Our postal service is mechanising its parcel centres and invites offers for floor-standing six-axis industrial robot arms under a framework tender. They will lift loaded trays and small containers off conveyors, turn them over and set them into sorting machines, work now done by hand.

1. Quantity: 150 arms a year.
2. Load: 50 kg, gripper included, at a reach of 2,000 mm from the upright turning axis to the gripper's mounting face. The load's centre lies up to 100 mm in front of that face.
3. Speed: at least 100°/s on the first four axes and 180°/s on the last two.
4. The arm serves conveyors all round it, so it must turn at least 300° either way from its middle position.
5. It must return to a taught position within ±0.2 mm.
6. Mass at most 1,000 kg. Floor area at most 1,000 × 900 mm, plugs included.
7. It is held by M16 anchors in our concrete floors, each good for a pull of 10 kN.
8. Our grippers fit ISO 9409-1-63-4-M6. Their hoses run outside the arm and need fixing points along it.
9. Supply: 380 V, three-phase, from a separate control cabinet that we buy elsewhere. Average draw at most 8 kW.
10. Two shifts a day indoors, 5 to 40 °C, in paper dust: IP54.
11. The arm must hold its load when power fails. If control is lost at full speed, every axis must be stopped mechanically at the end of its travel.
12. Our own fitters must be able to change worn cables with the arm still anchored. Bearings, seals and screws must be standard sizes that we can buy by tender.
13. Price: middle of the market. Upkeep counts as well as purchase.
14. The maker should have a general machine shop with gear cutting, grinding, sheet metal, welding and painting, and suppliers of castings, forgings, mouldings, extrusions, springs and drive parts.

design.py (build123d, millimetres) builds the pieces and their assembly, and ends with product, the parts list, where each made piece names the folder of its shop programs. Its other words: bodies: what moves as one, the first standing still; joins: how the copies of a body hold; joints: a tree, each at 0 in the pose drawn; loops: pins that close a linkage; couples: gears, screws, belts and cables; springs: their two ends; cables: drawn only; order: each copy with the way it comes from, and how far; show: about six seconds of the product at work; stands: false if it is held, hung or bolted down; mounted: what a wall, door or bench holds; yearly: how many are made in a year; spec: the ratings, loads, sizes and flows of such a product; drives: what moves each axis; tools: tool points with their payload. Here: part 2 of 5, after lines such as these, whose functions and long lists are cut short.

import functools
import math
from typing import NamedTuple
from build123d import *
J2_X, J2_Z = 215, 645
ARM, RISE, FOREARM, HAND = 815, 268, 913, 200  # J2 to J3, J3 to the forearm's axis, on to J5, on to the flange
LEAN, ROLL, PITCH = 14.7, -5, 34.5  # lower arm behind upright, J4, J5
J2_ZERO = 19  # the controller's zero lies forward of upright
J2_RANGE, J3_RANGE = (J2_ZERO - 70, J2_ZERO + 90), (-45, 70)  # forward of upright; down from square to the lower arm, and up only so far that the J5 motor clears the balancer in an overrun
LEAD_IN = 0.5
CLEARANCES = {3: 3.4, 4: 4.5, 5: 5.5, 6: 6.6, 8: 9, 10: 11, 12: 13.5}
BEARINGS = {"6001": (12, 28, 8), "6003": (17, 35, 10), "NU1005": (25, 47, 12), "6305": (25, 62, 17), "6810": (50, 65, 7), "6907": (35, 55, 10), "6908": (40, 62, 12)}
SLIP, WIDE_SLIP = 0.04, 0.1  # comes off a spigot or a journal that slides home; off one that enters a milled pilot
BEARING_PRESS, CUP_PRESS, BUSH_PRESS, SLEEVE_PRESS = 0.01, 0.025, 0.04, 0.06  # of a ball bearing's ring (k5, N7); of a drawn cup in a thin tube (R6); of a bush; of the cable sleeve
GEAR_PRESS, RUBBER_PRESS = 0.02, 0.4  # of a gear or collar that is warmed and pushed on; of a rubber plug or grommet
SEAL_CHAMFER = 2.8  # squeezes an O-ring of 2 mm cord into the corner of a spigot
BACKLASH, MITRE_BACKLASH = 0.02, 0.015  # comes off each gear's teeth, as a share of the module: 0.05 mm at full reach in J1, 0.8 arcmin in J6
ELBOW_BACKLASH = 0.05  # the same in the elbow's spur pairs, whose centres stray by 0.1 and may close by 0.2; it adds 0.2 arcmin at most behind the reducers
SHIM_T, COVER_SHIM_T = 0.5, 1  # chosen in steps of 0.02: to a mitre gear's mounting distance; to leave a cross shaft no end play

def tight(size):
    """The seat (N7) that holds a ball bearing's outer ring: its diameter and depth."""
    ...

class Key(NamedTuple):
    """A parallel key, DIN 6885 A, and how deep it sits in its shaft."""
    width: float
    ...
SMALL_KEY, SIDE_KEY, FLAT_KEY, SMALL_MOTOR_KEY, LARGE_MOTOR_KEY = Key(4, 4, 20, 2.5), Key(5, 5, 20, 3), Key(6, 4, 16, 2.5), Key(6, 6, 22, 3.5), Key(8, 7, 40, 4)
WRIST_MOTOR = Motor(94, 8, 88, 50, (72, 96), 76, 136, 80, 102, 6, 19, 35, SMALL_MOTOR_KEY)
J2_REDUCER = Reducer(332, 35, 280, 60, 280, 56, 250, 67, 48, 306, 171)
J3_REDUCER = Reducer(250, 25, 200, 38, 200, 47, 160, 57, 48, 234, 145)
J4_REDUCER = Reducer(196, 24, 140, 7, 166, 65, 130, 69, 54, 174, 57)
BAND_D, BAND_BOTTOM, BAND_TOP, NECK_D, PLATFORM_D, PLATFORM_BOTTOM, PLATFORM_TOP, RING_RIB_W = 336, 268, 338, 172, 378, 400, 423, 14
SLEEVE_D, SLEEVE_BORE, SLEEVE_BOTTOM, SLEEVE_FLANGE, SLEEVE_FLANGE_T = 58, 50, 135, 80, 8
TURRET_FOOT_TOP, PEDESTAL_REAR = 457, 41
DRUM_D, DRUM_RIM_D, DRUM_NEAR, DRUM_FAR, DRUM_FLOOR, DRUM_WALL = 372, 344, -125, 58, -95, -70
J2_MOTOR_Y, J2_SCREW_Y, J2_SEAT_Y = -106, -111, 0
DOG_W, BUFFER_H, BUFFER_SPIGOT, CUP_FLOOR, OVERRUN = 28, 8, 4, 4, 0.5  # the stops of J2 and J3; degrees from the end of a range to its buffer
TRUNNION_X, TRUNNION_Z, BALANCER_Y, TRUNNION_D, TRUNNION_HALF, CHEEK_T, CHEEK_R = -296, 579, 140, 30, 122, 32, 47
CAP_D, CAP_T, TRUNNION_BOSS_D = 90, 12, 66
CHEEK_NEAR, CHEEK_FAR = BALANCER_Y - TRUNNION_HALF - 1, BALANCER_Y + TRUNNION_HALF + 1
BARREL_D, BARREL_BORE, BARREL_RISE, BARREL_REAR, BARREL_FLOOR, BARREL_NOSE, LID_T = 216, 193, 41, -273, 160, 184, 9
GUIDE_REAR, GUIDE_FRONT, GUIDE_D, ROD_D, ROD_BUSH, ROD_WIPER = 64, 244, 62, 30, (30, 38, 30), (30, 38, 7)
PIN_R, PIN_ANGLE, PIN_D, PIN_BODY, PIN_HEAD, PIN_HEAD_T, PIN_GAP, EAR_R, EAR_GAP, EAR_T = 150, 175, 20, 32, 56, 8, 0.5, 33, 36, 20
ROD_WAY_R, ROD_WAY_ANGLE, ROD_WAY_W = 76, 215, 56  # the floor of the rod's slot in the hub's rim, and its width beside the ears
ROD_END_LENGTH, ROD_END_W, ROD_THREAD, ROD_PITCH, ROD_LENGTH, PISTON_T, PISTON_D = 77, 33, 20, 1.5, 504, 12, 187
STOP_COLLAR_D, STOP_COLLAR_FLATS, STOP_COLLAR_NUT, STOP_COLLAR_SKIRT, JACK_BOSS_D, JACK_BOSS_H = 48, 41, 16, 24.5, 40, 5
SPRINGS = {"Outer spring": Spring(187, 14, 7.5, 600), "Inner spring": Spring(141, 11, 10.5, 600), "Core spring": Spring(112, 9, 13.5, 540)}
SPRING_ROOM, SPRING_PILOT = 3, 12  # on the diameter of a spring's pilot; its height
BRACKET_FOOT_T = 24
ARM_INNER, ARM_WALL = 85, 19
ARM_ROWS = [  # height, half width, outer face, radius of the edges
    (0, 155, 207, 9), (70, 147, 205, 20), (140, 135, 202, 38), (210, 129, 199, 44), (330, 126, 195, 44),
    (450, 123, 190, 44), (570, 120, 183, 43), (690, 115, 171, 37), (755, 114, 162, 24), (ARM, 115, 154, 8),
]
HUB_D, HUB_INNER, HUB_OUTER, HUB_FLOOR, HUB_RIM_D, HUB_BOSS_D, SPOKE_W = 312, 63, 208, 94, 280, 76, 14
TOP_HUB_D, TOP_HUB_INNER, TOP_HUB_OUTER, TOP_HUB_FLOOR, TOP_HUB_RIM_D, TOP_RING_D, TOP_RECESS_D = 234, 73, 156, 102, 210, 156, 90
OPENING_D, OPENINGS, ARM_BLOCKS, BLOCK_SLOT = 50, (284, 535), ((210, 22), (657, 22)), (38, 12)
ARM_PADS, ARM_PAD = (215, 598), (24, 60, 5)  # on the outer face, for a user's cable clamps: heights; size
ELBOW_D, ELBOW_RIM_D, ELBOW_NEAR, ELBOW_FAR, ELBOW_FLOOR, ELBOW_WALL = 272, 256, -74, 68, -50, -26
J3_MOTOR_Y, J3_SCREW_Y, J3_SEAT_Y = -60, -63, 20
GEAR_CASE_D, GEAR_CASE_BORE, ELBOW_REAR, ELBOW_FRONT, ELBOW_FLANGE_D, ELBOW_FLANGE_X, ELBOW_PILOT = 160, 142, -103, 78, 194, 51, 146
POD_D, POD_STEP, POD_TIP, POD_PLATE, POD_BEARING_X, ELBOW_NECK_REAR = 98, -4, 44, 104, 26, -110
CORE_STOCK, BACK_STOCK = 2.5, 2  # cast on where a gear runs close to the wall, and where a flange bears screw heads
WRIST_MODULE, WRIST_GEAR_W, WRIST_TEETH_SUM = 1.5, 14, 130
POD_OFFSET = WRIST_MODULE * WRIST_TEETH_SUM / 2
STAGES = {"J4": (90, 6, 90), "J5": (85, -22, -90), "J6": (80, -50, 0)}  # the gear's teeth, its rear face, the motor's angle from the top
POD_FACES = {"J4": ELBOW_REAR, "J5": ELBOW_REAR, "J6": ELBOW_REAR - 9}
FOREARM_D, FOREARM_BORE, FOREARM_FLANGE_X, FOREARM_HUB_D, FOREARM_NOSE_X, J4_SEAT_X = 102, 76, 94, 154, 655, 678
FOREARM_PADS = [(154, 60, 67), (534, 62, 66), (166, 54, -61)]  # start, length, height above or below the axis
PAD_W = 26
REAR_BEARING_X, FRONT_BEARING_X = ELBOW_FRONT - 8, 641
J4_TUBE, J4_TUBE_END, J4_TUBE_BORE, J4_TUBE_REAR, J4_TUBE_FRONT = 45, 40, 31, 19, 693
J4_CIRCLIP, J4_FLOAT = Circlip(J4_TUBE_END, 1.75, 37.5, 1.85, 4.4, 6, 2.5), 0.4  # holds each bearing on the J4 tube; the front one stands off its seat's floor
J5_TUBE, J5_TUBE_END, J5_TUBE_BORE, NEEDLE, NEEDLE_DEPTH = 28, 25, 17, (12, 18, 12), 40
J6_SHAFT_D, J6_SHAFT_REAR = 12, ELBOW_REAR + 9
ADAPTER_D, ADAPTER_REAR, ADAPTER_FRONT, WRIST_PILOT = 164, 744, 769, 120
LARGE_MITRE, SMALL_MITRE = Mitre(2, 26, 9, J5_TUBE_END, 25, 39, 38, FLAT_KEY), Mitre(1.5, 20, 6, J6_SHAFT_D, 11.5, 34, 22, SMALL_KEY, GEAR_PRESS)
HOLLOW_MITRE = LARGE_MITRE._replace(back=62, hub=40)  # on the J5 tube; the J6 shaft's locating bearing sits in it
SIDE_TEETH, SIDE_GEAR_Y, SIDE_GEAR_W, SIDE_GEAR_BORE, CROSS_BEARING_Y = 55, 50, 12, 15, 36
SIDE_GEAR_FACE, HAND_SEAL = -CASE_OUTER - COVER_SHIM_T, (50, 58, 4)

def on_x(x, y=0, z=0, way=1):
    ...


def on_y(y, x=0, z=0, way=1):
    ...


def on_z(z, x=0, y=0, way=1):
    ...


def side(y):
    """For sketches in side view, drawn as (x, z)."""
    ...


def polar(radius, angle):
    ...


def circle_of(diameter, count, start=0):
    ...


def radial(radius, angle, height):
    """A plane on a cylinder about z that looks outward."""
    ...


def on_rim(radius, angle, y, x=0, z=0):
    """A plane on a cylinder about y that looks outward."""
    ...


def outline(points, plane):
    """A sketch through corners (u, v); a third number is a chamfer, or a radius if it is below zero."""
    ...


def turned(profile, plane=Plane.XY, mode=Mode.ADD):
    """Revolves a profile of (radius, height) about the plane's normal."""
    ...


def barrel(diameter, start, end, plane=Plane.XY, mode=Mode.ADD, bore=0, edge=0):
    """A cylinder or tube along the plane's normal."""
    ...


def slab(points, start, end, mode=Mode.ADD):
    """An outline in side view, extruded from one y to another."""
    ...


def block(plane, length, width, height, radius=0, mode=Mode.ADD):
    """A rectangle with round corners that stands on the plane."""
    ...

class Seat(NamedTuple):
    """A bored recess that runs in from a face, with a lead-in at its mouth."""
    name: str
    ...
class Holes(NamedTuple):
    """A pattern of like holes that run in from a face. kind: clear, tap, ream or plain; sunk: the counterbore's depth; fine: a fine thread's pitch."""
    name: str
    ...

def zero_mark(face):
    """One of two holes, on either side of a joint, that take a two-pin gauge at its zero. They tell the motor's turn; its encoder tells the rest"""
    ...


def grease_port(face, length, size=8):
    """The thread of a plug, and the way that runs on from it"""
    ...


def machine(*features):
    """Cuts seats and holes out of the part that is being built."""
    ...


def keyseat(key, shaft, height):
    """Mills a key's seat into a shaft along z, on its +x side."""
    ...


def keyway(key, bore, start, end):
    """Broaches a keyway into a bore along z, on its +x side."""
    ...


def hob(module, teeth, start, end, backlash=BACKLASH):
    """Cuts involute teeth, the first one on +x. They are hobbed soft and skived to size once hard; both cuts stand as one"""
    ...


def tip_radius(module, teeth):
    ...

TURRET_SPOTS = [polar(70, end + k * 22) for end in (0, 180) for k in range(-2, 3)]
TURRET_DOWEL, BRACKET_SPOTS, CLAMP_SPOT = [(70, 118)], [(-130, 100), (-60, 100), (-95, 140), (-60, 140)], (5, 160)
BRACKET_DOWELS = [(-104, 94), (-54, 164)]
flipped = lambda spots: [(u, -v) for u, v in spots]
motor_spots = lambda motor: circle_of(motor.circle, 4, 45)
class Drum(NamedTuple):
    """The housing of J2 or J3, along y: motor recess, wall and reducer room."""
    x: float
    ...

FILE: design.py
class Stop(NamedTuple):
    """The end stops of J2 or J3: two dogs on the lower arm's hub meet two buffers, each on an aluminium cup, on a boss beside the drum.
    The buffer takes a slow run-in. The cup bears the drive's peak torque, but folds up under an overrun at speed, and is then replaced"""
    drum: Drum
    height: float  # of the hub, on the arm
    inner: float  # the hub's inner face
    hub: float
    buffer: float
    cup_wall: float
    cup_length: float
    ends: tuple  # each: the angle of a dog's face on the arm, how far it turns to its buffer, and the way round that the buffer looks

    @property
    def radius(self):
        return self.drum.reducer.flange / 2 + 6 + self.buffer / 2

    def face(self, angle, way, x, z):
        rim = on_rim(self.radius, angle, self.inner + self.buffer / 2, x, z)
        return Plane(rim.origin, rim.z_dir, rim.y_dir * way)

    def dogs(self):
        half, root = self.buffer / 2, self.hub / 2 - 6 - self.radius
        for angle, _, way in self.ends:
            face = self.face(angle, way, 0, self.height)
            extrude(outline([(root, -way * half), (half, -way * half), (half, way * 0.6 * half, -8), (root, way * (1.5 * half - root))], face), DOG_W, dir=face.z_dir)

    def holes(self):
        return [Holes("buffer", self.face(angle + sweep, way, self.drum.x, self.drum.z).offset(-BUFFER_H - self.cup_length), [(0, 0)], "tap", 6, 14) for angle, sweep, way in self.ends]

    def cup_profile(self):
        outside, inside, hole = self.buffer / 2, self.buffer / 2 - self.cup_wall, CLEARANCES[6] / 2
        return [(hole, 0), (outside, 0, LEAD_IN), (outside, self.cup_length), (inside, self.cup_length, LEAD_IN), (inside, CUP_FLOOR), (hole, CUP_FLOOR)]

    def boss(self):
        """The boss in side view: in along one buffer's seat, round the reducer's mouth and out along the other."""
        half, seats = self.buffer / 2 + 1, [holes.face for holes in self.holes()]
        middle = on_rim(self.radius - half, sum(angle + sweep for angle, sweep, _ in self.ends) / 2, 0, self.drum.x, self.drum.z).origin
        first, second = ([seat.origin + seat.x_dir * reach for reach in (half + 4, -half)] for seat in seats)
        return [(point.X, point.Z) for point in (*first, middle, *reversed(second))]


J2_DRUM = Drum(J2_X, J2_Z, DRUM_D, DRUM_RIM_D, DRUM_NEAR, DRUM_FAR, DRUM_FLOOR, DRUM_WALL, J2_MOTOR_Y, J2_SCREW_Y, J2_SEAT_Y, 12, (116, 33.75), 281.25, J2_REDUCER)
J3_DRUM = Drum(0, 0, ELBOW_D, ELBOW_RIM_D, ELBOW_NEAR, ELBOW_FAR, ELBOW_FLOOR, ELBOW_WALL, J3_MOTOR_Y, J3_SCREW_Y, J3_SEAT_Y, 10, (92, 11.25), 258.75, J3_REDUCER)
# At rest on its stop the loaded arm presses with 11.7 kN at J2 and 7.6 at J3. The cups fold at 74 and 39 kN, and so stop the falling arm and its motor's rotor from full speed in 20 and 13 mm.
J2_STOP = Stop(J2_DRUM, 0, HUB_INNER, HUB_D, 32, 3.5, 40, ((364, -J2_RANGE[1] - OVERRUN, 1), (157, OVERRUN - J2_RANGE[0], -1)))
J3_STOP = Stop(J3_DRUM, ARM, TOP_HUB_INNER, TOP_HUB_D, 26, 2.5, 30, ((10, J3_RANGE[1] + OVERRUN, -1), (177, J3_RANGE[0] - OVERRUN, 1)))
J2_MARK_ANGLE, J3_MARK_ANGLE, J4_MARK_ANGLE, J5_MARK_ANGLE = 110, 162, -60, 270
TURRET_MARK = zero_mark(on_rim(DRUM_D / 2, J2_MARK_ANGLE, DRUM_FAR - 8, J2_X, J2_Z))
CAP_SPOTS = circle_of(62, 7, -90)
TURRET_FOOT_SEATS = [Seat("sleeve flange", on_z(PLATFORM_TOP, way=-1), SLEEVE_FLANGE, SLEEVE_FLANGE_T + 0.3)]
TURRET_FOOT_HOLES = Holes("ring screws", on_z(PLATFORM_TOP, way=-1), TURRET_SPOTS, "tap", 12, 23)
TURRET_DOWEL_HOLE = Holes("dowel", on_z(PLATFORM_TOP, way=-1), flipped(TURRET_DOWEL), "ream", 10, 10)
TURRET_CHEEK = on_y(CHEEK_NEAR - CHEEK_T, TRUNNION_X, TRUNNION_Z, -1)
TURRET_TRUNNION_SEAT = Seat("trunnion", TURRET_CHEEK, TRUNNION_D, CHEEK_T)
TURRET_TOOLING_HOLE = Holes("tooling hole", on_y(CHEEK_NEAR - CHEEK_T + 12, -100, TRUNNION_Z, -1), [(0, 0)], "plain", 6.6, CHEEK_T - 24, through=True)
TURRET_CAP_HOLES = Holes("cap screws", TURRET_CHEEK, CAP_SPOTS, "tap", 6, 14)
TURRET_LIFTING_HOLE = Holes("eyebolt", on_rim(DRUM_D / 2, 123.75, DRUM_WALL / 2, J2_X, J2_Z), [(0, 0)], "tap", 16, 28)


@functools.cache
def turret_form():
    near, beam_top, beam_bottom = CHEEK_NEAR - CHEEK_T, TRUNNION_Z + 41, TRUNNION_Z - 42
    with BuildPart() as part:
        barrel(DRUM_D, DRUM_NEAR, DRUM_FAR, J2_DRUM.at(0))
        # pedestal, and the foot that stands on the ring
        slab([(PEDESTAL_REAR, PLATFORM_TOP), (58, PLATFORM_TOP), (275, 480), (J2_X, J2_Z), (PEDESTAL_REAR, J2_Z - 40)], DRUM_NEAR, DRUM_FAR)
        fillet([edge for face in part.faces().filter_by(Axis.Y) for edge in face.edges() if edge.center().Z > PLATFORM_TOP], 2)
        extrude(outline([(-90, -62, -20), (PEDESTAL_REAR + 2, -62), (PEDESTAL_REAR + 2, -112), (62, -112), (100, -55, -20), (100, 56), (-90, 62, -20)], on_z(PLATFORM_TOP)), TURRET_FOOT_TOP - PLATFORM_TOP, dir=(0, 0, 1))
        extrude(outline([(PEDESTAL_REAR, 50), (100, 50), (100, 150, -10), (PEDESTAL_REAR, 150, -10)], on_z(PLATFORM_TOP)), 17, dir=(0, 0, 1))
        slab([(PEDESTAL_REAR, PLATFORM_TOP), (100, PLATFORM_TOP), *J2_STOP.boss(), (PEDESTAL_REAR, 480)], DRUM_FAR - 2, 98)
        # the near cheek of the balancer's fork: a beam to the drum and a strut to the foot
        slab([(TRUNNION_X, beam_top), (PEDESTAL_REAR + 10, beam_top), (PEDESTAL_REAR + 10, PLATFORM_TOP), (-160, PLATFORM_TOP), (-185, 480, -60), (-268, beam_bottom), (TRUNNION_X, beam_bottom)], near + 3, CHEEK_NEAR - 3)
        barrel(2 * CHEEK_R, near, CHEEK_NEAR, on_y(0, TRUNNION_X, TRUNNION_Z))
        for y in (near, CHEEK_NEAR - 12):
            slab([(-234, beam_top - 10, -6), (20, beam_top - 10, -6), (20, beam_bottom + 14, -6), (-234, beam_bottom + 14, -6)], y, y + 12, Mode.SUBTRACT)
            slab([(-238, beam_bottom), (-75, beam_bottom, -6), (-75, 468, -6), (-160, 468, -6), (-168, 488)], y, y + 12, Mode.SUBTRACT)
        slab([(-58, TURRET_FOOT_TOP), (36, TURRET_FOOT_TOP), (36, beam_bottom - 4, -25), (-58, beam_bottom - 4, -25)], near, CHEEK_NEAR, Mode.SUBTRACT)
        turned([(0, PLATFORM_TOP), (33, PLATFORM_TOP), (33, PLATFORM_TOP + 16), (48, TURRET_FOOT_TOP + 1), (0, TURRET_FOOT_TOP + 1)], mode=Mode.SUBTRACT)
        turned([(0, DRUM_NEAR), (20, DRUM_NEAR), (19, DRUM_NEAR + 45, -6), (0, DRUM_NEAR + 45)], on_y(0, 82, 464), Mode.SUBTRACT)
        slab([(PEDESTAL_REAR - 2, 468), (165, 468, -5), (108, 494, -20), (62, beam_bottom + 4, -6), (PEDESTAL_REAR - 2, beam_bottom + 4)], DRUM_WALL, 36, Mode.SUBTRACT)
        J2_DRUM.hollow()
    return part.part


def make_turret():
    with BuildPart() as part:
        add(turret_form())
        machine(*J2_DRUM.features(), *TURRET_FOOT_SEATS, TURRET_TRUNNION_SEAT, TURRET_FOOT_HOLES, TURRET_DOWEL_HOLE, TURRET_CAP_HOLES, TURRET_TOOLING_HOLE, TURRET_LIFTING_HOLE, TURRET_MARK, *J2_STOP.holes())
    return part.part


def crush_cup(stop):
    with BuildPart() as part:
        turned(stop.cup_profile())
    return part.part


def make_j2_crush_cup():
    return crush_cup(J2_STOP)


def make_j3_crush_cup():
    return crush_cup(J3_STOP)


# ================================================================ balancer
BRACKET_CHEEK = on_y(CHEEK_FAR + CHEEK_T, TRUNNION_X, TRUNNION_Z)
BRACKET_SEAT = Seat("trunnion", BRACKET_CHEEK, TRUNNION_D, CHEEK_T)
BRACKET_CAP_HOLES = Holes("cap screws", BRACKET_CHEEK, flipped(CAP_SPOTS), "tap", 6, 14)
BRACKET_FOOT_HOLES = Holes("ring screws", on_z(PLATFORM_TOP + BRACKET_FOOT_T), BRACKET_SPOTS, "clear", 12, BRACKET_FOOT_T, sunk=2)
BRACKET_DOWEL_HOLES = Holes("dowels", on_z(PLATFORM_TOP, way=-1), flipped(BRACKET_DOWELS), "ream", 10, 10)


@functools.cache
def balancer_bracket_form():
    inner, outer, top = CHEEK_FAR + 3, CHEEK_FAR + CHEEK_T - 3, PLATFORM_TOP + BRACKET_FOOT_T
    with BuildPart() as part:
        bend = [(80, PLATFORM_TOP), (outer, PLATFORM_TOP, -70), (outer, TRUNNION_Z + 41), (inner, TRUNNION_Z + 41), (inner, top, -45), (80, top)]
        extrude(outline(bend, Plane.YZ.offset(TRUNNION_X)), -TRUNNION_X - 38, dir=(1, 0, 0))
        slab([(TRUNNION_X, TRUNNION_Z + 42), (-170, TRUNNION_Z + 42, -30), (-110, 500, -40), (-38, top + 6), (-38, PLATFORM_TOP), (-205, PLATFORM_TOP), (-225, 505, -50), (TRUNNION_X, TRUNNION_Z - 42)], 70, outer + 1, Mode.INTERSECT)
        extrude(outline([(-148, 70), (-148, 140, -40), (-215, 225), (-215, 70)], on_z(PLATFORM_TOP)), 40, dir=(0, 0, 1), mode=Mode.SUBTRACT)
        barrel(2 * CHEEK_R, CHEEK_FAR + 1.5, CHEEK_FAR + CHEEK_T, on_y(0, TRUNNION_X, TRUNNION_Z))
    return part.part


def make_balancer_bracket():
    with BuildPart() as part:
        add(balancer_bracket_form())
        machine(BRACKET_SEAT, BRACKET_CAP_HOLES, BRACKET_FOOT_HOLES, BRACKET_DOWEL_HOLES)
    return part.part


# Rod and springs lie on the barrel's axis. The trunnions lie below it, which puts 0.6 kN across the rod's eye at full stroke: 2.3 MPa on the front bush, 80 MPa in the rod.
TRUNNION_BUSH = (TRUNNION_D, 47, 22)  # a spherical plain bearing, drawn as one ring
SPRING_RIB = (SPRINGS["Inner spring"].outside + SPRING_ROOM, SPRINGS["Outer spring"].inside - SPRING_ROOM)  # centres both these springs, on the floor and on the plate
SPRING_SPIGOT = SPRINGS["Core spring"].inside - SPRING_ROOM
LID_SPOTS = circle_of((BARREL_D + BARREL_BORE) / 2, 12, 15)
BARREL_LID_HOLES = Holes("lid screws", on_x(BARREL_REAR, z=BARREL_RISE, way=-1), LID_SPOTS, "tap", 5, 10)
BARREL_TRUNNION_SEATS = [Seat("trunnion bush", on_y(way * TRUNNION_HALF, way=way), TRUNNION_BUSH[1], TRUNNION_BUSH[2]) for way in (1, -1)]
BARREL_GUIDE_SEAT = Seat("rod bushes", on_x(GUIDE_FRONT, z=BARREL_RISE), ROD_BUSH[1], GUIDE_FRONT - GUIDE_REAR)
BARREL_PAD, BARREL_PAD_T = on_z(BARREL_RISE + BARREL_D / 2 + 5, -215), 11
WIPER_X = GUIDE_FRONT - LEAD_IN - ROD_WIPER[2]
BARREL_NIPPLE_HOLE = Holes("grease nipple", on_y(GUIDE_D / 2, WIPER_X - ROD_BUSH[2] - 5, BARREL_RISE), [(0, 0)], "tap", 6, (GUIDE_D - ROD_BUSH[1]) / 2 + 1, through=True)


@functools.cache
def balancer_barrel_form():
    axis, outer, inner = on_x(0, z=BARREL_RISE), BARREL_D / 2, BARREL_BORE / 2
    with BuildPart() as part:
        turned([(0, BARREL_REAR), (outer, BARREL_REAR), (outer, BARREL_FLOOR + 2, -15), (72, BARREL_NOSE, -10), (0, BARREL_NOSE)], axis)
        barrel(TRUNNION_BOSS_D, -TRUNNION_HALF, TRUNNION_HALF, on_y(0))
        block(BARREL_PAD.offset(-BARREL_PAD_T), 76, 30, BARREL_PAD_T, 6)
        turned([(0, BARREL_REAR), (inner, BARREL_REAR), (inner, BARREL_FLOOR, -2), (0, BARREL_FLOOR)], axis, Mode.SUBTRACT)
        guide, pilot = GUIDE_D / 2, BARREL_FLOOR - SPRING_PILOT
        turned([(0, GUIDE_REAR), (guide, GUIDE_REAR), (guide, pilot, -6), (SPRING_SPIGOT / 2, pilot, 2), (SPRING_SPIGOT / 2, BARREL_FLOOR + 1), (guide, BARREL_FLOOR + 1), (guide, GUIDE_FRONT), (0, GUIDE_FRONT)], axis)
        barrel(SPRING_RIB[1], pilot, BARREL_FLOOR + 1, axis, bore=SPRING_RIB[0])
    return part.part


def make_balancer_barrel():
    with BuildPart() as part:
        add(balancer_barrel_form())
        machine(*BARREL_TRUNNION_SEATS, BARREL_GUIDE_SEAT, BARREL_LID_HOLES, BARREL_NIPPLE_HOLE)
    return part.part


LID_PROFILE = [(0, 0), (BARREL_D / 2, 0), (BARREL_D / 2, LID_T, 2), (JACK_BOSS_D / 2, LID_T), (JACK_BOSS_D / 2, LID_T + JACK_BOSS_H, 1), (0, LID_T + JACK_BOSS_H)]
LID_HOLES = Holes("lid screws", on_z(LID_T), LID_SPOTS, "clear", 5, LID_T)
# With J2 at dead centre, an M12 screw in place of this plug pushes the rod's stop collar off the barrel's nose and takes the springs' 3.5 kN, so that the rod's pin goes in or out unloaded
LID_JACK_HOLE = Holes("jack screw", on_z(LID_T + JACK_BOSS_H), [(0, 0)], "tap", 12, LID_T + JACK_BOSS_H, through=True)


def make_balancer_lid():
    with BuildPart() as part:
        turned(LID_PROFILE)
        machine(LID_HOLES, LID_JACK_HOLE)
    return part.part


# A self-locking nut, sunk in the plate's back, clamps the plate to the rod's shoulder.
PISTON_LENGTH, PISTON_BORE, NUT_ROOM_D, NUT_ROOM = 36, ROD_THREAD + 0.2, 50, 26
PISTON_PROFILE = [
    (NUT_ROOM_D / 2, 0, LEAD_IN), (PISTON_D / 2, 0, 1), (PISTON_D / 2, PISTON_T, 1), (SPRING_RIB[1] / 2, PISTON_T), (SPRING_RIB[1] / 2, PISTON_T + SPRING_PILOT, 1), (SPRING_SPIGOT / 2, PISTON_T + SPRING_PILOT),
    (SPRING_SPIGOT / 2, PISTON_LENGTH, 2), (PISTON_BORE / 2, PISTON_LENGTH, LEAD_IN), (PISTON_BORE / 2, NUT_ROOM), (NUT_ROOM_D / 2, NUT_ROOM),
]


def make_spring_plate():
    with BuildPart() as part:
        turned(PISTON_PROFILE)
        barrel(SPRING_RIB[0], PISTON_T, PISTON_T + SPRING_PILOT, mode=Mode.SUBTRACT, bore=SPRING_SPIGOT)
    return part.part


ROD_STUD, ROD_TAIL, ROD_RELIEF = STOP_COLLAR_NUT + 25, PISTON_LENGTH - 1, 4
ROD_FLATS, ROD_FLATS_Z, ROD_FLATS_L = 27, 25, 24  # for a spanner, where the rod never enters its bushes


def rod_profile():
    stud, relief, shank = ROD_THREAD / 2, ROD_THREAD / 2 - 1.15, (ROD_D - 0.06) / 2
    end = lambda length: [(shank, 0, LEAD_IN), (relief, 0), (relief, ROD_RELIEF), (stud, ROD_RELIEF), (stud, length, 1.1), (0, length)]
    return [*[(r, -z, *edge) for r, z, *edge in reversed(end(ROD_TAIL))], *[(r, ROD_LENGTH + z, *edge) for r, z, *edge in end(ROD_STUD)]]


def make_balancer_rod():
    with BuildPart() as part:
        turned(rod_profile())
        for way in (1, -1):
            block(on_x(way * ROD_FLATS / 2, z=ROD_FLATS_Z, way=way), ROD_FLATS_L, ROD_D, ROD_D, mode=Mode.SUBTRACT)
    return part.part


# The stop collar is drawn up on the rod's shoulder (150 N m) and is the rod end's jam nut; both are set with thread locker.
# Its skirt clears the barrel's nose by 1.4 at dead centre. In an unpinned unit it rests there and keeps the springs captive, with the plate 1.5 short of the lid.
STOP_COLLAR_THREAD = Holes("rod", on_z(STOP_COLLAR_NUT), [(0, 0)], "tap", ROD_THREAD, STOP_COLLAR_NUT, through=True, fine=ROD_PITCH)
STOP_COLLAR_PROFILE = [
    (0, 0), (ROD_D / 2 + 0.2, 0), (ROD_D / 2 + 0.2, -STOP_COLLAR_SKIRT, LEAD_IN), (STOP_COLLAR_D / 2, -STOP_COLLAR_SKIRT, LEAD_IN), (STOP_COLLAR_D / 2, STOP_COLLAR_NUT, 1), (0, STOP_COLLAR_NUT),
]


def make_stop_collar():
    with BuildPart() as part:
        turned(STOP_COLLAR_PROFILE)
        for way in (1, -1):
            block(on_z(0, way * (STOP_COLLAR_FLATS + STOP_COLLAR_D) / 2), STOP_COLLAR_D, STOP_COLLAR_D, STOP_COLLAR_NUT, mode=Mode.SUBTRACT)
        machine(STOP_COLLAR_THREAD)
    return part.part


def capped_pin(head, thick, shank, length):
    return [(0, -length), ((shank - SLIP) / 2, -length, 1), ((shank - SLIP) / 2, 0), (head / 2, 0), (head / 2, thick, 1), (0, thick)]


CAP_PROFILE = capped_pin(CAP_D, CAP_T, TRUNNION_D, CHEEK_T + TRUNNION_BUSH[2])
CAP_HOLES = Holes("cap screws", on_z(CAP_T), CAP_SPOTS, "clear", 6, CAP_T, sunk=3)
# The pin's head stands just off the outer ear, so that its screws clamp the rod end's ball between the pin's shoulder and the inner ear
PIN_SPOTS, PIN_SHANK, PIN_NOSE = circle_of(44, 4, 45), PIN_D - 0.01, 4
PIN_SHOULDER, PIN_LENGTH = PIN_GAP + EAR_T + (EAR_GAP - ROD_END_W) / 2, EAR_GAP + 2 * EAR_T

PIN_PROFILE = [
    (0, -PIN_LENGTH), (PIN_SHANK / 2 - 1, -PIN_LENGTH), (PIN_SHANK / 2, PIN_NOSE - PIN_LENGTH), (PIN_SHANK / 2, -PIN_SHOULDER), ((PIN_BODY - SLIP) / 2, -PIN_SHOULDER, 1),
    ((PIN_BODY - SLIP) / 2, 0), (PIN_HEAD / 2, 0), (PIN_HEAD / 2, PIN_HEAD_T, 1), (0, PIN_HEAD_T),
]
PIN_HOLES = Holes("pin screws", on_z(PIN_HEAD_T), PIN_SPOTS, "clear", 5, PIN_HEAD_T)
PIN_PULLER_HOLE = Holes("puller", on_z(PIN_HEAD_T), [(0, 0)], "tap", 8, 12)


def make_trunnion_cap():
    with BuildPart() as part:
        turned(CAP_PROFILE)
        machine(CAP_HOLES)
    return part.part


def make_rod_pin():
    with BuildPart() as part:
        turned(PIN_PROFILE)
        machine(PIN_HOLES, PIN_PULLER_HOLE)
    return part.part


def pin_from_trunnion(angle):
    """Where the rod's pin lies, with the lower arm that far forward of upright."""
    x, z = polar(PIN_R, PIN_ANGLE - angle)
    return J2_X + x - TRUNNION_X, J2_Z + z - TRUNNION_Z


def pin_reach(angle):
    """The same, measured along the rod."""
    return math.sqrt(math.hypot(*pin_from_trunnion(angle)) ** 2 - BARREL_RISE ** 2)


PIN_ON_ARM, PIN_REACH = polar(PIN_R, PIN_ANGLE), pin_reach(-LEAN)
DEAD_CENTRE = PIN_ANGLE - 180 - math.degrees(math.atan2(J2_Z - TRUNNION_Z, J2_X - TRUNNION_X))  # behind upright, since the forearm's weight hangs forward
BARREL_TILT = math.degrees(math.atan2(*reversed(pin_from_trunnion(-LEAN))) - math.atan2(BARREL_RISE, PIN_REACH))
ROD_REAR = PIN_REACH - ROD_END_LENGTH - STOP_COLLAR_NUT - ROD_LENGTH
SPRING_REAR = ROD_REAR - PISTON_LENGTH + PISTON_T
SPRING_FITTED = round(BARREL_FLOOR - SPRING_REAR, 2)


def coil_spring(spring):  # shot-peened and preset 54SiCr6, greased, at 800 MPa at most; neighbours are wound to opposite hands, so that their coils cannot mesh
    with BuildPart() as part:
        barrel(spring.outside, 0, SPRING_FITTED, bore=spring.inside)
    return part.part


def make_outer_spring():
    return coil_spring(SPRINGS["Outer spring"])


def make_inner_spring():
    return coil_spring(SPRINGS["Inner spring"])


def make_core_spring():
    return coil_spring(SPRINGS["Core spring"])


# ================================================================ lower arm
J2_CARRIER_SPOTS = [polar(102, pocket + k * 14) for pocket in range(0, 360, 60) for k in (-1, 0, 1)]
J3_CARRIER_SPOTS = [polar(62, a) for a in range(0, 360, 30) if a != 180]
ARM_SEATS = [
    Seat("J2 carrier", on_y(HUB_INNER, way=-1), J2_REDUCER.carrier, J2_SEAT_Y + J2_REDUCER.out - HUB_INNER, 1),
    Seat("J3 carrier", on_y(TOP_HUB_INNER, z=ARM, way=-1), J3_REDUCER.carrier, J3_SEAT_Y + J3_REDUCER.out - TOP_HUB_INNER, 1),
]
ARM_J2_HOLES = Holes("J2 carrier screws", on_y(HUB_FLOOR), J2_CARRIER_SPOTS, "clear", 12, HUB_FLOOR - HUB_INNER, sunk=2)
ARM_J3_HOLES = Holes("J3 carrier screws", on_y(TOP_HUB_OUTER, z=ARM), J3_CARRIER_SPOTS, "clear", 10, TOP_HUB_OUTER - TOP_HUB_INNER, sunk=41)
ARM_CLAMP_HOLES = [Holes("cable clamp", on_y(HUB_OUTER), [(31, 0)], "tap", 6, 13), Holes("cable clamp", on_y(TOP_HUB_OUTER, z=ARM), [(-62, 0)], "tap", 6, 13)]
ARM_DRAINS = [  # they also hold the casting on the mill
    Holes("drains", on_y(HUB_FLOOR), circle_of(HUB_RIM_D - 14, 3, 60), "plain", 6.6, HUB_FLOOR - HUB_INNER, through=True),
    Holes("drains", on_y(TOP_HUB_FLOOR, z=ARM), circle_of(TOP_HUB_RIM_D - 26, 2, 90), "plain", 6.6, TOP_HUB_FLOOR - TOP_HUB_INNER, through=True),
]
ARM_EAR = on_y(BALANCER_Y + EAR_GAP / 2 + EAR_T, *PIN_ON_ARM)
ARM_PIN_SEAT = Seat("head of the rod pin", on_y(HUB_OUTER, *PIN_ON_ARM), PIN_HEAD + 2, HUB_OUTER - ARM_EAR.origin.Y, 0)
ARM_BALL_FACE = on_y(BALANCER_Y - ROD_END_W / 2, *PIN_ON_ARM)
ARM_PIN_BODY_SEAT = Seat("body of the rod pin", ARM_EAR, PIN_BODY, ARM_EAR.origin.Y - ARM_BALL_FACE.origin.Y)  # its floor is the boss on the inner ear
ARM_PIN_BORE = Holes("rod pin", ARM_BALL_FACE, [(0, 0)], "ream", PIN_D, PIN_LENGTH - PIN_SHOULDER - ROD_END_W + 2)
ARM_PIN_HOLES = Holes("pin screws", ARM_EAR, PIN_SPOTS, "tap", 5, 12)
CARRIER_INLETS = {"J2": polar(70, 60), "J3": (35, 0)}
ARM_INLET_HOLES = [
    Holes("way to the J2 grease inlet", on_y(HUB_FLOOR), [CARRIER_INLETS["J2"]], "plain", 14, HUB_FLOOR - HUB_INNER, through=True),
    Holes("way to the J3 grease inlet", on_y(TOP_HUB_FLOOR, z=ARM), [CARRIER_INLETS["J3"]], "plain", 14, TOP_HUB_FLOOR - TOP_HUB_INNER, through=True),
]
ARM_WEEP_HOLES = Holes("weep holes", on_y(HUB_OUTER - 3, z=118), [(0, way * 112) for way in (1, -1)], "plain", 8, 32, through=True)  # from both low corners of the hollow
ARM_LIFTING_HOLE = Holes("eyebolt", on_rim(TOP_HUB_D / 2, 90, (TOP_HUB_INNER + TOP_HUB_FLOOR) / 2, z=ARM), [(0, 0)], "tap", 12, 22)
ARM_EARTH_HOLE = Holes("earth screw", on_y(TOP_HUB_OUTER, z=ARM), [polar(90, 225)], "tap", 5, 10)
ARM_MARKS = [zero_mark(on_rim(HUB_D / 2, J2_MARK_ANGLE + J2_ZERO, HUB_INNER + 6)), zero_mark(on_rim(TOP_HUB_D / 2, J3_MARK_ANGLE, TOP_HUB_INNER + 6, z=ARM))]
HUB_WINDOW, HUB_WINDOW_Y, HUB_LANE_Y, WINDOW_R, GROMMET_T = (64, 66), 152, 166, 12, 14
TOP_WINDOW, TOP_WINDOW_Y, TOP_WINDOW_Z, TOP_WINDOW_SLOPE = (68, 60), TOP_HUB_OUTER - GROMMET_T, ARM - 159, 36  # the trunks pass its grommet at that slope


def arm_section(height, half, outer, radius, wall=0):
    """Flat faces with rounded edges, which run out into the hubs."""
    with BuildSketch(on_z(height, y=(ARM_INNER + outer) / 2)) as section:
        RectangleRounded(2 * (half - wall), outer - ARM_INNER - 2 * wall, max(radius - wall, 6))
    return section.sketch


def arm_outer_face(height):
    (low, _, first, _), (high, _, second, _) = next(pair for pair in zip(ARM_ROWS, ARM_ROWS[1:]) if pair[1][0] >= height)
    return first + (second - first) * (height - low) / (high - low)


ARM_PAD_HOLES = [Holes("clamp screws", on_y(round(arm_outer_face(z)) + ARM_PAD[2], z=z), circle_of(ARM_PAD[1] - ARM_PAD[0], 2, 90), "tap", 6, 10) for z in ARM_PADS]


@functools.cache
def lower_arm_form():
    hub, top = on_y(0), on_y(0, z=ARM)
    with BuildPart() as room:
        loft([arm_section(*row, ARM_WALL) for row in ARM_ROWS[1:]])
        barrel(HUB_D + 4, 0, 2 * HUB_OUTER, hub, Mode.SUBTRACT)
        barrel(TOP_HUB_D + 8, 0, 2 * HUB_OUTER, top, Mode.SUBTRACT)
        block(on_y(TOP_WINDOW_Y, z=TOP_WINDOW_Z + 12), TOP_WINDOW[0] + 40, TOP_WINDOW[1] + 16, 30, WINDOW_R + 8, Mode.SUBTRACT)  # the upper window's collar
    with BuildPart() as rod_way:
        block(on_rim(ROD_WAY_R, ROD_WAY_ANGLE, BALANCER_Y), ROD_WAY_W, HUB_D, HUB_D / 2)
        for way in (1, -1):
            barrel(2 * EAR_R + 1, EAR_GAP / 2, ROD_WAY_W, on_y(BALANCER_Y, *PIN_ON_ARM, way), Mode.SUBTRACT)
        barrel(PIN_BODY - 4, -EAR_GAP, BACK_STOCK, ARM_BALL_FACE, Mode.SUBTRACT)
    with BuildPart() as part:
        loft([arm_section(*row) for row in ARM_ROWS])
        turned([(0, HUB_INNER), (HUB_D / 2, HUB_INNER), (HUB_D / 2, HUB_OUTER, -8), (0, HUB_OUTER)], hub)
        turned([(0, TOP_HUB_INNER), (TOP_HUB_D / 2, TOP_HUB_INNER), (TOP_HUB_D / 2, TOP_HUB_OUTER, -6), (0, TOP_HUB_OUTER)], top)
        J2_STOP.dogs()
        J3_STOP.dogs()
        # a boss for the balancer's pin, which the rod's slot parts into two ears
        barrel(2 * EAR_R, BALANCER_Y - EAR_GAP / 2 - EAR_T, HUB_OUTER, on_y(0, *PIN_ON_ARM))
        add(rod_way.part, mode=Mode.SUBTRACT)
        for holes in ARM_PAD_HOLES:
            block(holes.face.offset(-2 * ARM_PAD[2]), *ARM_PAD[:2], 2 * ARM_PAD[2], 11)
        # slotted blocks on the inner face
        for height, tall in ARM_BLOCKS:
            slab([(-34, height - 13), (30, height - 13, -3), (30, height + 13, -3), (-34, height + 13)], ARM_INNER - tall, ARM_INNER + 2)
            extrude(outline([(-35, ARM_INNER - 1), (14, ARM_INNER - tall - 1), (-35, ARM_INNER - tall - 1)], on_z(height - 14)), 28, dir=(0, 0, 1), mode=Mode.SUBTRACT)
            block(on_y(ARM_INNER - 2, -8, height, -1), *reversed(BLOCK_SLOT), tall, 3, Mode.SUBTRACT)
        add(room.part, mode=Mode.SUBTRACT)
        barrel(TOP_HUB_RIM_D, TOP_HUB_OUTER, HUB_OUTER, top, Mode.SUBTRACT)
        # spoked pockets in both hubs
        with BuildSketch(on_y(HUB_FLOOR)):
            Circle(HUB_RIM_D / 2)
            Circle(HUB_BOSS_D / 2, mode=Mode.SUBTRACT)
            for angle in (30, 90, 150):
                Rectangle(HUB_D, SPOKE_W, rotation=angle, mode=Mode.SUBTRACT)
            with Locations(PIN_ON_ARM[::-1]):
                Circle(EAR_R, mode=Mode.SUBTRACT)
            fillet(vertices(), 5)
            Circle(HUB_BOSS_D / 2 - SPOKE_W)
        extrude(amount=HUB_OUTER - HUB_FLOOR, mode=Mode.SUBTRACT)
        with BuildSketch(on_y(TOP_HUB_FLOOR, z=ARM)):
            Circle(TOP_HUB_RIM_D / 2)
            Circle(TOP_RING_D / 2, mode=Mode.SUBTRACT)
            for angle in (45, 135):
                Rectangle(TOP_HUB_D, SPOKE_W, rotation=angle, mode=Mode.SUBTRACT)
            fillet(vertices(), 5)
            Circle(TOP_RECESS_D / 2)
        extrude(amount=HUB_OUTER - TOP_HUB_FLOOR, mode=Mode.SUBTRACT)
        # the harness enters through the lower hub's rim, and leaves by a window and a channel over the upper one's
        block(on_z(HUB_RIM_D / 2 - 15, y=HUB_WINDOW_Y), *HUB_WINDOW, 50, WINDOW_R, Mode.SUBTRACT)
        block(on_y(TOP_WINDOW_Y, z=TOP_WINDOW_Z), *TOP_WINDOW, 50, WINDOW_R, Mode.SUBTRACT)
        block(on_y(TOP_HUB_OUTER, z=TOP_WINDOW_Z + 36), TOP_WINDOW[0] + 4, TOP_WINDOW[1] - 8, 30, 6, Mode.SUBTRACT)
        for height in OPENINGS:
            barrel(OPENING_D, HUB_INNER, HUB_OUTER, on_y(0, z=height), Mode.SUBTRACT)
    return part.part


def make_lower_arm():
    with BuildPart() as part:
        add(lower_arm_form())
        machine(*ARM_SEATS, ARM_PIN_SEAT, ARM_PIN_BODY_SEAT, ARM_PIN_BORE, ARM_J2_HOLES, ARM_J3_HOLES, *ARM_CLAMP_HOLES, ARM_PIN_HOLES, *ARM_DRAINS, ARM_EARTH_HOLE, *ARM_MARKS)
        machine(*ARM_INLET_HOLES, ARM_WEEP_HOLES, ARM_LIFTING_HOLE, *ARM_PAD_HOLES)
    return part.part


# ================================================================ elbow
def pod(stage, x=0, way=1):
    """A plane square to a wrist motor's axis."""
    z, y = polar(POD_OFFSET, STAGES[stage][2])
    return on_x(x, -y, RISE + z, way)


FOREARM_SPOTS, FOREARM_DOWEL = circle_of(177, 12), circle_of(177, 1, 15)
POD_BORE, POD_NOSE_BORE, POD_FLOOR = 82, 72, POD_BEARING_X - 0.5  # as cored, 4.5 or more clear of the J4 and J5 pinions
SPLITTER_Y, SPLITTER_Z, SPLITTER_SIZE = 14, 150, (64, 96, 44)
ELBOW_FRONT_SEAT = Seat("forearm pilot", on_x(ELBOW_FRONT, z=RISE), ELBOW_PILOT, 12, SEAL_CHAMFER)
# The largest gear and the largest pinion run in machined bores
GEAR_ROOM_END, PINION_ROOM_END = STAGES["J4"][1] - 6, STAGES["J6"][1] + WRIST_GEAR_W + 6
ELBOW_GEAR_ROOM = Seat("J4 gear's room", ELBOW_FRONT_SEAT.face.offset(-ELBOW_FRONT_SEAT.depth), GEAR_CASE_BORE, ELBOW_FRONT - ELBOW_FRONT_SEAT.depth - GEAR_ROOM_END + 1, 0)
ELBOW_MOTOR_SEATS = [Seat("motor pilot", pod(stage, POD_FACES[stage], -1), WRIST_MOTOR.pilot, PINION_ROOM_END + 1 - POD_FACES[stage] if stage == "J6" else 13) for stage in STAGES]
relieved = lambda *seats: [cut for seat in seats for cut in (seat, Seat("relief", seat.face.offset(-seat.depth), 22, 0.3, 0))]  # the floor of a 6001's seat touches its outer ring only
ELBOW_POD_SEATS = relieved(*[Seat("pinion bearing", pod(stage, POD_FLOOR, -1), tight("6001")[0], POD_BEARING_X + BEARINGS["6001"][2] - POD_FLOOR, 0) for stage in STAGES])
ELBOW_SHAFT_SEATS = relieved(Seat("shaft bearing", on_x(J6_SHAFT_REAR + 12, z=RISE), tight("6001")[0], 12, 0))  # the J6 shaft floats in this bearing
ELBOW_FOREARM_HOLES = Holes("forearm screws", on_x(ELBOW_FRONT, z=RISE), FOREARM_SPOTS, "tap", 8, 16)
ELBOW_DOWEL_HOLE = Holes("dowel", on_x(ELBOW_FRONT, z=RISE), FOREARM_DOWEL, "ream", 8, 11.5)
ELBOW_MOTOR_HOLES = [Holes("motor screws", pod(stage, POD_FACES[stage], -1), motor_spots(WRIST_MOTOR), "tap", 6, 10) for stage in STAGES]
ELBOW_SPLITTER_HOLES = Holes("splitter screws", on_x(ELBOW_NECK_REAR, SPLITTER_Y, SPLITTER_Z, -1), [(0, -38), (0, 38)], "tap", 5, 10)
ELBOW_EARTH_HOLE = Holes("earth screw", on_x(ELBOW_NECK_REAR, -50, SPLITTER_Z - 15, -1), [(0, 0)], "tap", 5, 10)
ELBOW_GREASE_HOLES = Holes("grease plugs", on_x(ELBOW_REAR, z=RISE, way=-1), [(-44, 0), (30, 0)], "tap", 10, 21, through=True)
ELBOW_MARK = zero_mark(on_rim(ELBOW_D / 2, J3_MARK_ANGLE, ELBOW_FAR - 8))


@functools.cache
def elbow_form():
    axis, neck_front = on_x(0, z=RISE), ELBOW_FRONT - 2
    with BuildPart() as part:
        with BuildSketch(side(ELBOW_NEAR)):  # the drum, and the neck that rises from it
            with BuildLine():
                front, rear = polar(ELBOW_D / 2, 33), polar(ELBOW_D / 2, 152)
                Polyline((ELBOW_NECK_REAR, 115), (ELBOW_NECK_REAR, RISE - 56), (ELBOW_REAR, RISE - 56), (ELBOW_REAR, RISE - 25), (neck_front, RISE - 25), (neck_front, 190))
                TangentArc((neck_front, 190), front, tangent=(0, -1))
                ThreePointArc(front, (0, -ELBOW_D / 2), rear)
                TangentArc((ELBOW_NECK_REAR, 115), rear, tangent=(0, -1))
            make_face()
        extrude(amount=ELBOW_NEAR - ELBOW_FAR)
        fillet([edge for face in part.faces().filter_by(Axis.Y) for edge in face.edges() if edge.center().Z < 200], 2)
        # gear case, and a pod for each wrist motor
        turned([(0, ELBOW_REAR), (GEAR_CASE_D / 2, ELBOW_REAR), (GEAR_CASE_D / 2, ELBOW_FLANGE_X, -5), (ELBOW_FLANGE_D / 2, ELBOW_FLANGE_X, -4), (ELBOW_FLANGE_D / 2, ELBOW_FRONT), (0, ELBOW_FRONT)], axis)
        for stage, (_, _, angle) in STAGES.items():
            radius, face = POD_D / 2, pod(stage, POD_FACES[stage])
            turned([(0, POD_FACES[stage]), (radius, POD_FACES[stage]), (radius, POD_STEP, -3), (radius - 3, POD_STEP + 3), (radius - 3, POD_STEP + 14, -2), (radius - 5.5, POD_STEP + 17), (radius - 5.5, POD_TIP, -29), (0, POD_TIP)], pod(stage))
            web = axis.location * Rot(0, 0, angle) * Pos(POD_OFFSET / 2, 0, ELBOW_REAR)
            block(Plane(web), POD_OFFSET, POD_D - 1, POD_STEP - 6 - ELBOW_REAR)
            block(face, POD_PLATE, POD_PLATE, 7, 4)
            for u, v in motor_spots(WRIST_MOTOR):
                turned([(0, 0), (5.5, 0), (5.5, 20, -5), (0, 20)], Plane(face.location * Pos(u, v)))
        room, stocked, mouth = GEAR_CASE_BORE / 2, GEAR_CASE_BORE / 2 - CORE_STOCK, ELBOW_FRONT - ELBOW_FRONT_SEAT.depth
        turned([(0, ELBOW_REAR + 21), (room, ELBOW_REAR + 21, -4), (room, GEAR_ROOM_END), (stocked, GEAR_ROOM_END), (stocked, mouth), (0, mouth)], axis, Mode.SUBTRACT)
        for stage in STAGES:
            start, stocked = POD_FACES[stage] + 13, WRIST_MOTOR.pilot / 2 - CORE_STOCK
            rear = [(stocked, start), (stocked, PINION_ROOM_END), (POD_BORE / 2, PINION_ROOM_END)] if stage == "J6" else [(POD_BORE / 2, start)]
            turned([(0, start), *rear, (POD_BORE / 2, POD_STEP, -4), (POD_NOSE_BORE / 2, POD_STEP + 6), (POD_NOSE_BORE / 2, POD_FLOOR, -2), (0, POD_FLOOR)], pod(stage), Mode.SUBTRACT)
        # the neck is cored from the far side, so that the gear case keeps a floor; under the pocket stands the boss of the stops
        slab([(ELBOW_REAR + 18, 146, -10), (neck_front - 16, 146, -10), (neck_front - 16, RISE - 83, -10), (ELBOW_REAR + 18, RISE - 83, -10)], -50, ELBOW_FAR, Mode.SUBTRACT)
        slab(J3_STOP.boss(), ELBOW_FAR - 40, TOP_HUB_INNER + J3_STOP.buffer + 2)
        J3_DRUM.hollow()
    return part.part


def make_elbow():
    with BuildPart() as part:
        add(elbow_form())
        machine(*J3_DRUM.features(), ELBOW_FRONT_SEAT, ELBOW_GEAR_ROOM, *ELBOW_MOTOR_SEATS, *ELBOW_POD_SEATS, *ELBOW_SHAFT_SEATS)
        machine(ELBOW_FOREARM_HOLES, ELBOW_DOWEL_HOLE, *ELBOW_MOTOR_HOLES, ELBOW_SPLITTER_HOLES, ELBOW_EARTH_HOLE, ELBOW_GREASE_HOLES, ELBOW_MARK, *J3_STOP.holes())
    return part.part


# ================================================================ forearm and its shafts: z runs along the forearm, x is up
J4_CASE_SPOTS = circle_of(J4_REDUCER.circle, 12)
FOREARM_REAR_HOLES = Holes("elbow screws", on_z(FOREARM_FLANGE_X), FOREARM_SPOTS, "clear", 8, FOREARM_FLANGE_X - ELBOW_FRONT)
FOREARM_FRONT_HOLES = Holes("reducer screws", on_z(FOREARM_NOSE_X, way=-1), J4_CASE_SPOTS, "clear", 6, J4_SEAT_X - FOREARM_NOSE_X)
FOREARM_REAR_SEAT = Seat("rear bearing", on_z(REAR_BEARING_X, way=-1), *tight("6908"))
FOREARM_FRONT_SEATS = [Seat("reducer pilot", on_z(J4_SEAT_X), J4_REDUCER.pilot, 8), Seat("front bearing", on_z(J4_SEAT_X - 8), BEARINGS["6908"][1] + SLIP / 2, J4_SEAT_X - 8 - FRONT_BEARING_X + J4_FLOAT)]  # G7: this ring floats
FOREARM_PAD_HOLES = [Holes("accessory screws", on_x(top, z=start + length / 2, way=math.copysign(1, top)), [(12 - length / 2, 0), (length / 2 - 12, 0)], "tap", 8, 12) for start, length, top in FOREARM_PADS]
FOREARM_SPIGOT, FOREARM_PASSAGE, FOREARM_BACK_D = ELBOW_PILOT - WIDE_SLIP, 54, 160  # both flanges' backs are faced down to that diameter, under the screws' heads
FOREARM_DOWEL_HOLE = Holes("dowel", on_z(ELBOW_FRONT, way=-1), flipped(FOREARM_DOWEL), "ream", 8, 9.5)
FOREARM_PORT = grease_port(Plane(radial(72, -105, 640).location * Rot(0, -30, 0)), 50)  # into the J4 reducer; the adapter ring's lets out
FOREARM_MARK = zero_mark(radial(J4_REDUCER.flange / 2, J4_MARK_ANGLE, J4_SEAT_X - 6))


@functools.cache
def forearm_form():
    tube, hub, bore, flange, nose = FOREARM_D / 2, FOREARM_HUB_D / 2, FOREARM_BORE / 2, ELBOW_FLANGE_D / 2, J4_REDUCER.flange / 2
    rear_back, front_back = FOREARM_FLANGE_X + BACK_STOCK, FOREARM_NOSE_X - BACK_STOCK
    with BuildPart() as part:
        turned([
            (0, REAR_BEARING_X), (FOREARM_SPIGOT / 2, REAR_BEARING_X, 1), (FOREARM_SPIGOT / 2, ELBOW_FRONT), (flange, ELBOW_FRONT), (flange, rear_back), (hub, rear_back, -2),
            (hub, 126, -4), (tube, 146, -12), (tube, 604, -30), (78, front_back - 2), (78, front_back), (nose - 6, front_back), (nose, FOREARM_NOSE_X + 10), (nose, J4_SEAT_X), (0, J4_SEAT_X),
        ])
        for start, length, top in FOREARM_PADS:
            block(on_x(top, z=start + length / 2, way=-math.copysign(1, top)), length, PAD_W, abs(top) - tube + 6, 8)
        passage = FOREARM_PASSAGE / 2
        turned([(0, REAR_BEARING_X), (passage, REAR_BEARING_X), (passage, 90), (60, 94, -6), (60, 116, -6), (bore, 134, -10), (bore, 604, -20), (50, 630, -4), (passage, 633), (passage, J4_SEAT_X), (0, J4_SEAT_X)], mode=Mode.SUBTRACT)
    return part.part


def make_forearm():
    with BuildPart() as part:
        add(forearm_form())
        for holes in (FOREARM_REAR_HOLES, FOREARM_FRONT_HOLES):
            barrel(J4_REDUCER.flange, 0, 2 * BACK_STOCK, holes.face, Mode.SUBTRACT, FOREARM_BACK_D)
        machine(FOREARM_REAR_SEAT, *FOREARM_FRONT_SEATS, FOREARM_REAR_HOLES, FOREARM_DOWEL_HOLE, FOREARM_FRONT_HOLES, *FOREARM_PAD_HOLES, *FOREARM_PORT, FOREARM_MARK)
    return part.part


def stepped_tube(outer, journal, bore, ends, seats):
    """A tube that is turned down at both ends. Its two bearing seats (k5; from, to) lie against the shoulders; gears slide onto what is beyond them."""
    (rear, front), ((start, first), (second, end)) = ends, seats
    slip, seat = (journal - SLIP / 2) / 2, (journal + BEARING_PRESS) / 2
    return [
        (bore / 2, rear), (slip, rear, LEAD_IN), (slip, start), (seat, start + LEAD_IN), (seat, first), (outer / 2, first),
        (outer / 2, second), (seat, second), (seat, end - LEAD_IN), (slip, end), (slip, front, LEAD_IN), (bore / 2, front),
    ]


# Both inner shafts are located at the wrist and float at the elbow: the J5 tube in a pair of ball bearings and a cylindrical roller bearing,
# the J6 shaft in a ball bearing right behind its mitre gear, with a needle bearing 40 further back.
J5_BEARING_FRONT, J6_BEARING_BACK = HOLLOW_MITRE.back + SHIM_T, SMALL_MITRE.back + SHIM_T + BEARINGS["6001"][2]  # from the wrist's centre
J5_BEARING_X = FOREARM - J5_BEARING_FRONT - 2 * BEARINGS["6305"][2]
J5_TUBE_REAR, J5_TUBE_FRONT, J6_SHAFT_FRONT = STAGES["J5"][1], FOREARM - J6_BEARING_BACK - 1, FOREARM - SMALL_MITRE.front
BACKING_RING = (J5_TUBE_END, 35, 2)  # gives the 6305 pair the shoulder that the tube is too thin for
J4_JOURNALS = [(x, x + BEARINGS["6908"][2]) for x in (REAR_BEARING_X, FRONT_BEARING_X)]
J4_GROOVES = (J4_JOURNALS[0][0] - J4_CIRCLIP.groove_w, J4_JOURNALS[1][1])  # outside both bearings, so that the floors of their seats stop the tube both ways
J5_JOURNALS = [(STAGES["J4"][1], STAGES["J4"][1] + BEARINGS["NU1005"][2]), (J5_BEARING_X - BACKING_RING[2], FOREARM - J5_BEARING_FRONT)]
J4_TUBE_PROFILE = stepped_tube(J4_TUBE, J4_TUBE_END, J4_TUBE_BORE, (J4_TUBE_REAR, J4_TUBE_FRONT), J4_JOURNALS)
J5_TUBE_GROUND = J5_TUBE - 0.1  # the lip seal runs on it
J5_TUBE_PROFILE = stepped_tube(J5_TUBE_GROUND, J5_TUBE_END, J5_TUBE_BORE, (J5_TUBE_REAR, J5_TUBE_FRONT), J5_JOURNALS)
J5_TUBE_SEATS = [Seat("needle bearing", on_z(J5_TUBE_REAR, way=-1), NEEDLE[1] - CUP_PRESS, NEEDLE_DEPTH), Seat("needle bearing", on_z(J5_TUBE_FRONT), NEEDLE[1] - CUP_PRESS, NEEDLE_DEPTH)]
J4_KEYS, J5_KEYS, J6_KEYS = (31, J4_TUBE_FRONT - 12), (-4, J5_TUBE_FRONT - 10), (-36, J6_SHAFT_FRONT - 11.5)


def make_j4_tube():
    with BuildPart() as part:
        turned(J4_TUBE_PROFILE)
        for height in J4_GROOVES:
            barrel(J4_TUBE, height, height + J4_CIRCLIP.groove_w, mode=Mode.SUBTRACT, bore=J4_CIRCLIP.groove)
        for height in J4_KEYS:
            keyseat(FLAT_KEY, J4_TUBE_END, height)
    return part.part


def make_j5_tube():
    with BuildPart() as part:
        turned(J5_TUBE_PROFILE)
        machine(*J5_TUBE_SEATS)
        for height in J5_KEYS:
            keyseat(FLAT_KEY, J5_TUBE_END, height)
    return part.part


J6_SHAFT_PROFILE = [(0, J6_SHAFT_REAR + 1), (J6_SHAFT_D / 2, J6_SHAFT_REAR + 1, LEAD_IN), (J6_SHAFT_D / 2, J6_SHAFT_FRONT, LEAD_IN), (0, J6_SHAFT_FRONT)]


def make_j6_shaft():
    with BuildPart() as part:
        turned(J6_SHAFT_PROFILE)
        for height in J6_KEYS:
            keyseat(SMALL_KEY, J6_SHAFT_D, height)
    return part.part


SHAFT_COLLAR = (J6_SHAFT_D - GEAR_PRESS, 16.4, 10)
SHAFT_COLLAR_PROFILE = [(SHAFT_COLLAR[0] / 2, 0, 0.3), (SHAFT_COLLAR[1] / 2, 0, 0.3), (SHAFT_COLLAR[1] / 2, SHAFT_COLLAR[2], 0.3), (SHAFT_COLLAR[0] / 2, SHAFT_COLLAR[2], 0.3)]


def make_shaft_collar():  # the J6 shaft's shoulders, behind its locating bearing and behind its spur gear
    with BuildPart() as part:
        turned(SHAFT_COLLAR_PROFILE)
    return part.part


class Wheel(NamedTuple):
    """A keyed spur gear with its teeth from z = 0."""
    teeth: int
    width: float
    bore: float
    key: Key
    profile: list
    set_screw: Holes
    recess: tuple  # a bearing's seat: diameter, depth
    backlash: float


def wrist_wheel(teeth, width, bore, key, hub, length, nose=None, screw=None, recess=None, backlash=ELBOW_BACKLASH):
    tip = tip_radius(WRIST_MODULE, teeth)
    front = [(hub / 2, length - 1), (nose / 2, length - 1), (nose / 2, length)] if nose else [(hub / 2, length, LEAD_IN)]
    rear = [(bore / 2, recess[1]), (recess[0] / 2, recess[1]), (recess[0] / 2, 0, LEAD_IN)] if recess else [(bore / 2, 0, LEAD_IN)]
    set_screw = screw and Holes("set screw", radial(hub / 2, 0, (width + length) / 2), [(0, 0)], "tap", screw, (hub - bore) / 2 + 1, through=True)  # it bites on the key
    return Wheel(teeth, width, bore, key, [*rear, (tip, 0), (tip, width), (hub / 2, width), *front, (bore / 2, length, LEAD_IN)], set_screw, recess, backlash)


WHEELS = {
    "J4": wrist_wheel(STAGES["J4"][0], WRIST_GEAR_W, J4_TUBE_END, FLAT_KEY, 58, 36, screw=6, recess=tight("NU1005")),
    "J5": wrist_wheel(STAGES["J5"][0], WRIST_GEAR_W, J5_TUBE_END, FLAT_KEY, 42, STAGES["J4"][1] - STAGES["J5"][1], 31.5, 6),
    "J6": wrist_wheel(STAGES["J6"][0], WRIST_GEAR_W, J6_SHAFT_D, SMALL_KEY, 32, 27, screw=6),
    "side": wrist_wheel(SIDE_TEETH, SIDE_GEAR_W, SIDE_GEAR_BORE, SIDE_KEY, 28, SIDE_GEAR_FACE - SIDE_GEAR_Y, backlash=BACKLASH),
}


def spur_gear(wheel):
    with BuildPart() as part:
        turned(wheel.profile)
        hob(WRIST_MODULE, wheel.teeth, 0, wheel.width, wheel.backlash)
        keyway(wheel.key, wheel.bore, 0, wheel.profile[-1][1])
        if wheel.set_screw:
            machine(wheel.set_screw)
    return part.part


def make_j4_gear():
    return spur_gear(WHEELS["J4"])


def make_j5_gear():
    return spur_gear(WHEELS["J5"])


def make_j6_gear():
    return spur_gear(WHEELS["J6"])

def make_side_gear():
    return spur_gear(WHEELS["side"])


WRIST_SPOTS, WRIST_DOWEL, J4_CARRIER_SPOTS = circle_of(148, 12, 15), circle_of(148, 1), circle_of(96, 8, 22.5)
ADAPTER_T, ADAPTER_SPIGOT, ADAPTER_SEAL = ADAPTER_FRONT - ADAPTER_REAR, 7, (J5_TUBE, 47, 7)
ADAPTER_RECESS = J4_SEAT_X + J4_REDUCER.out - ADAPTER_REAR
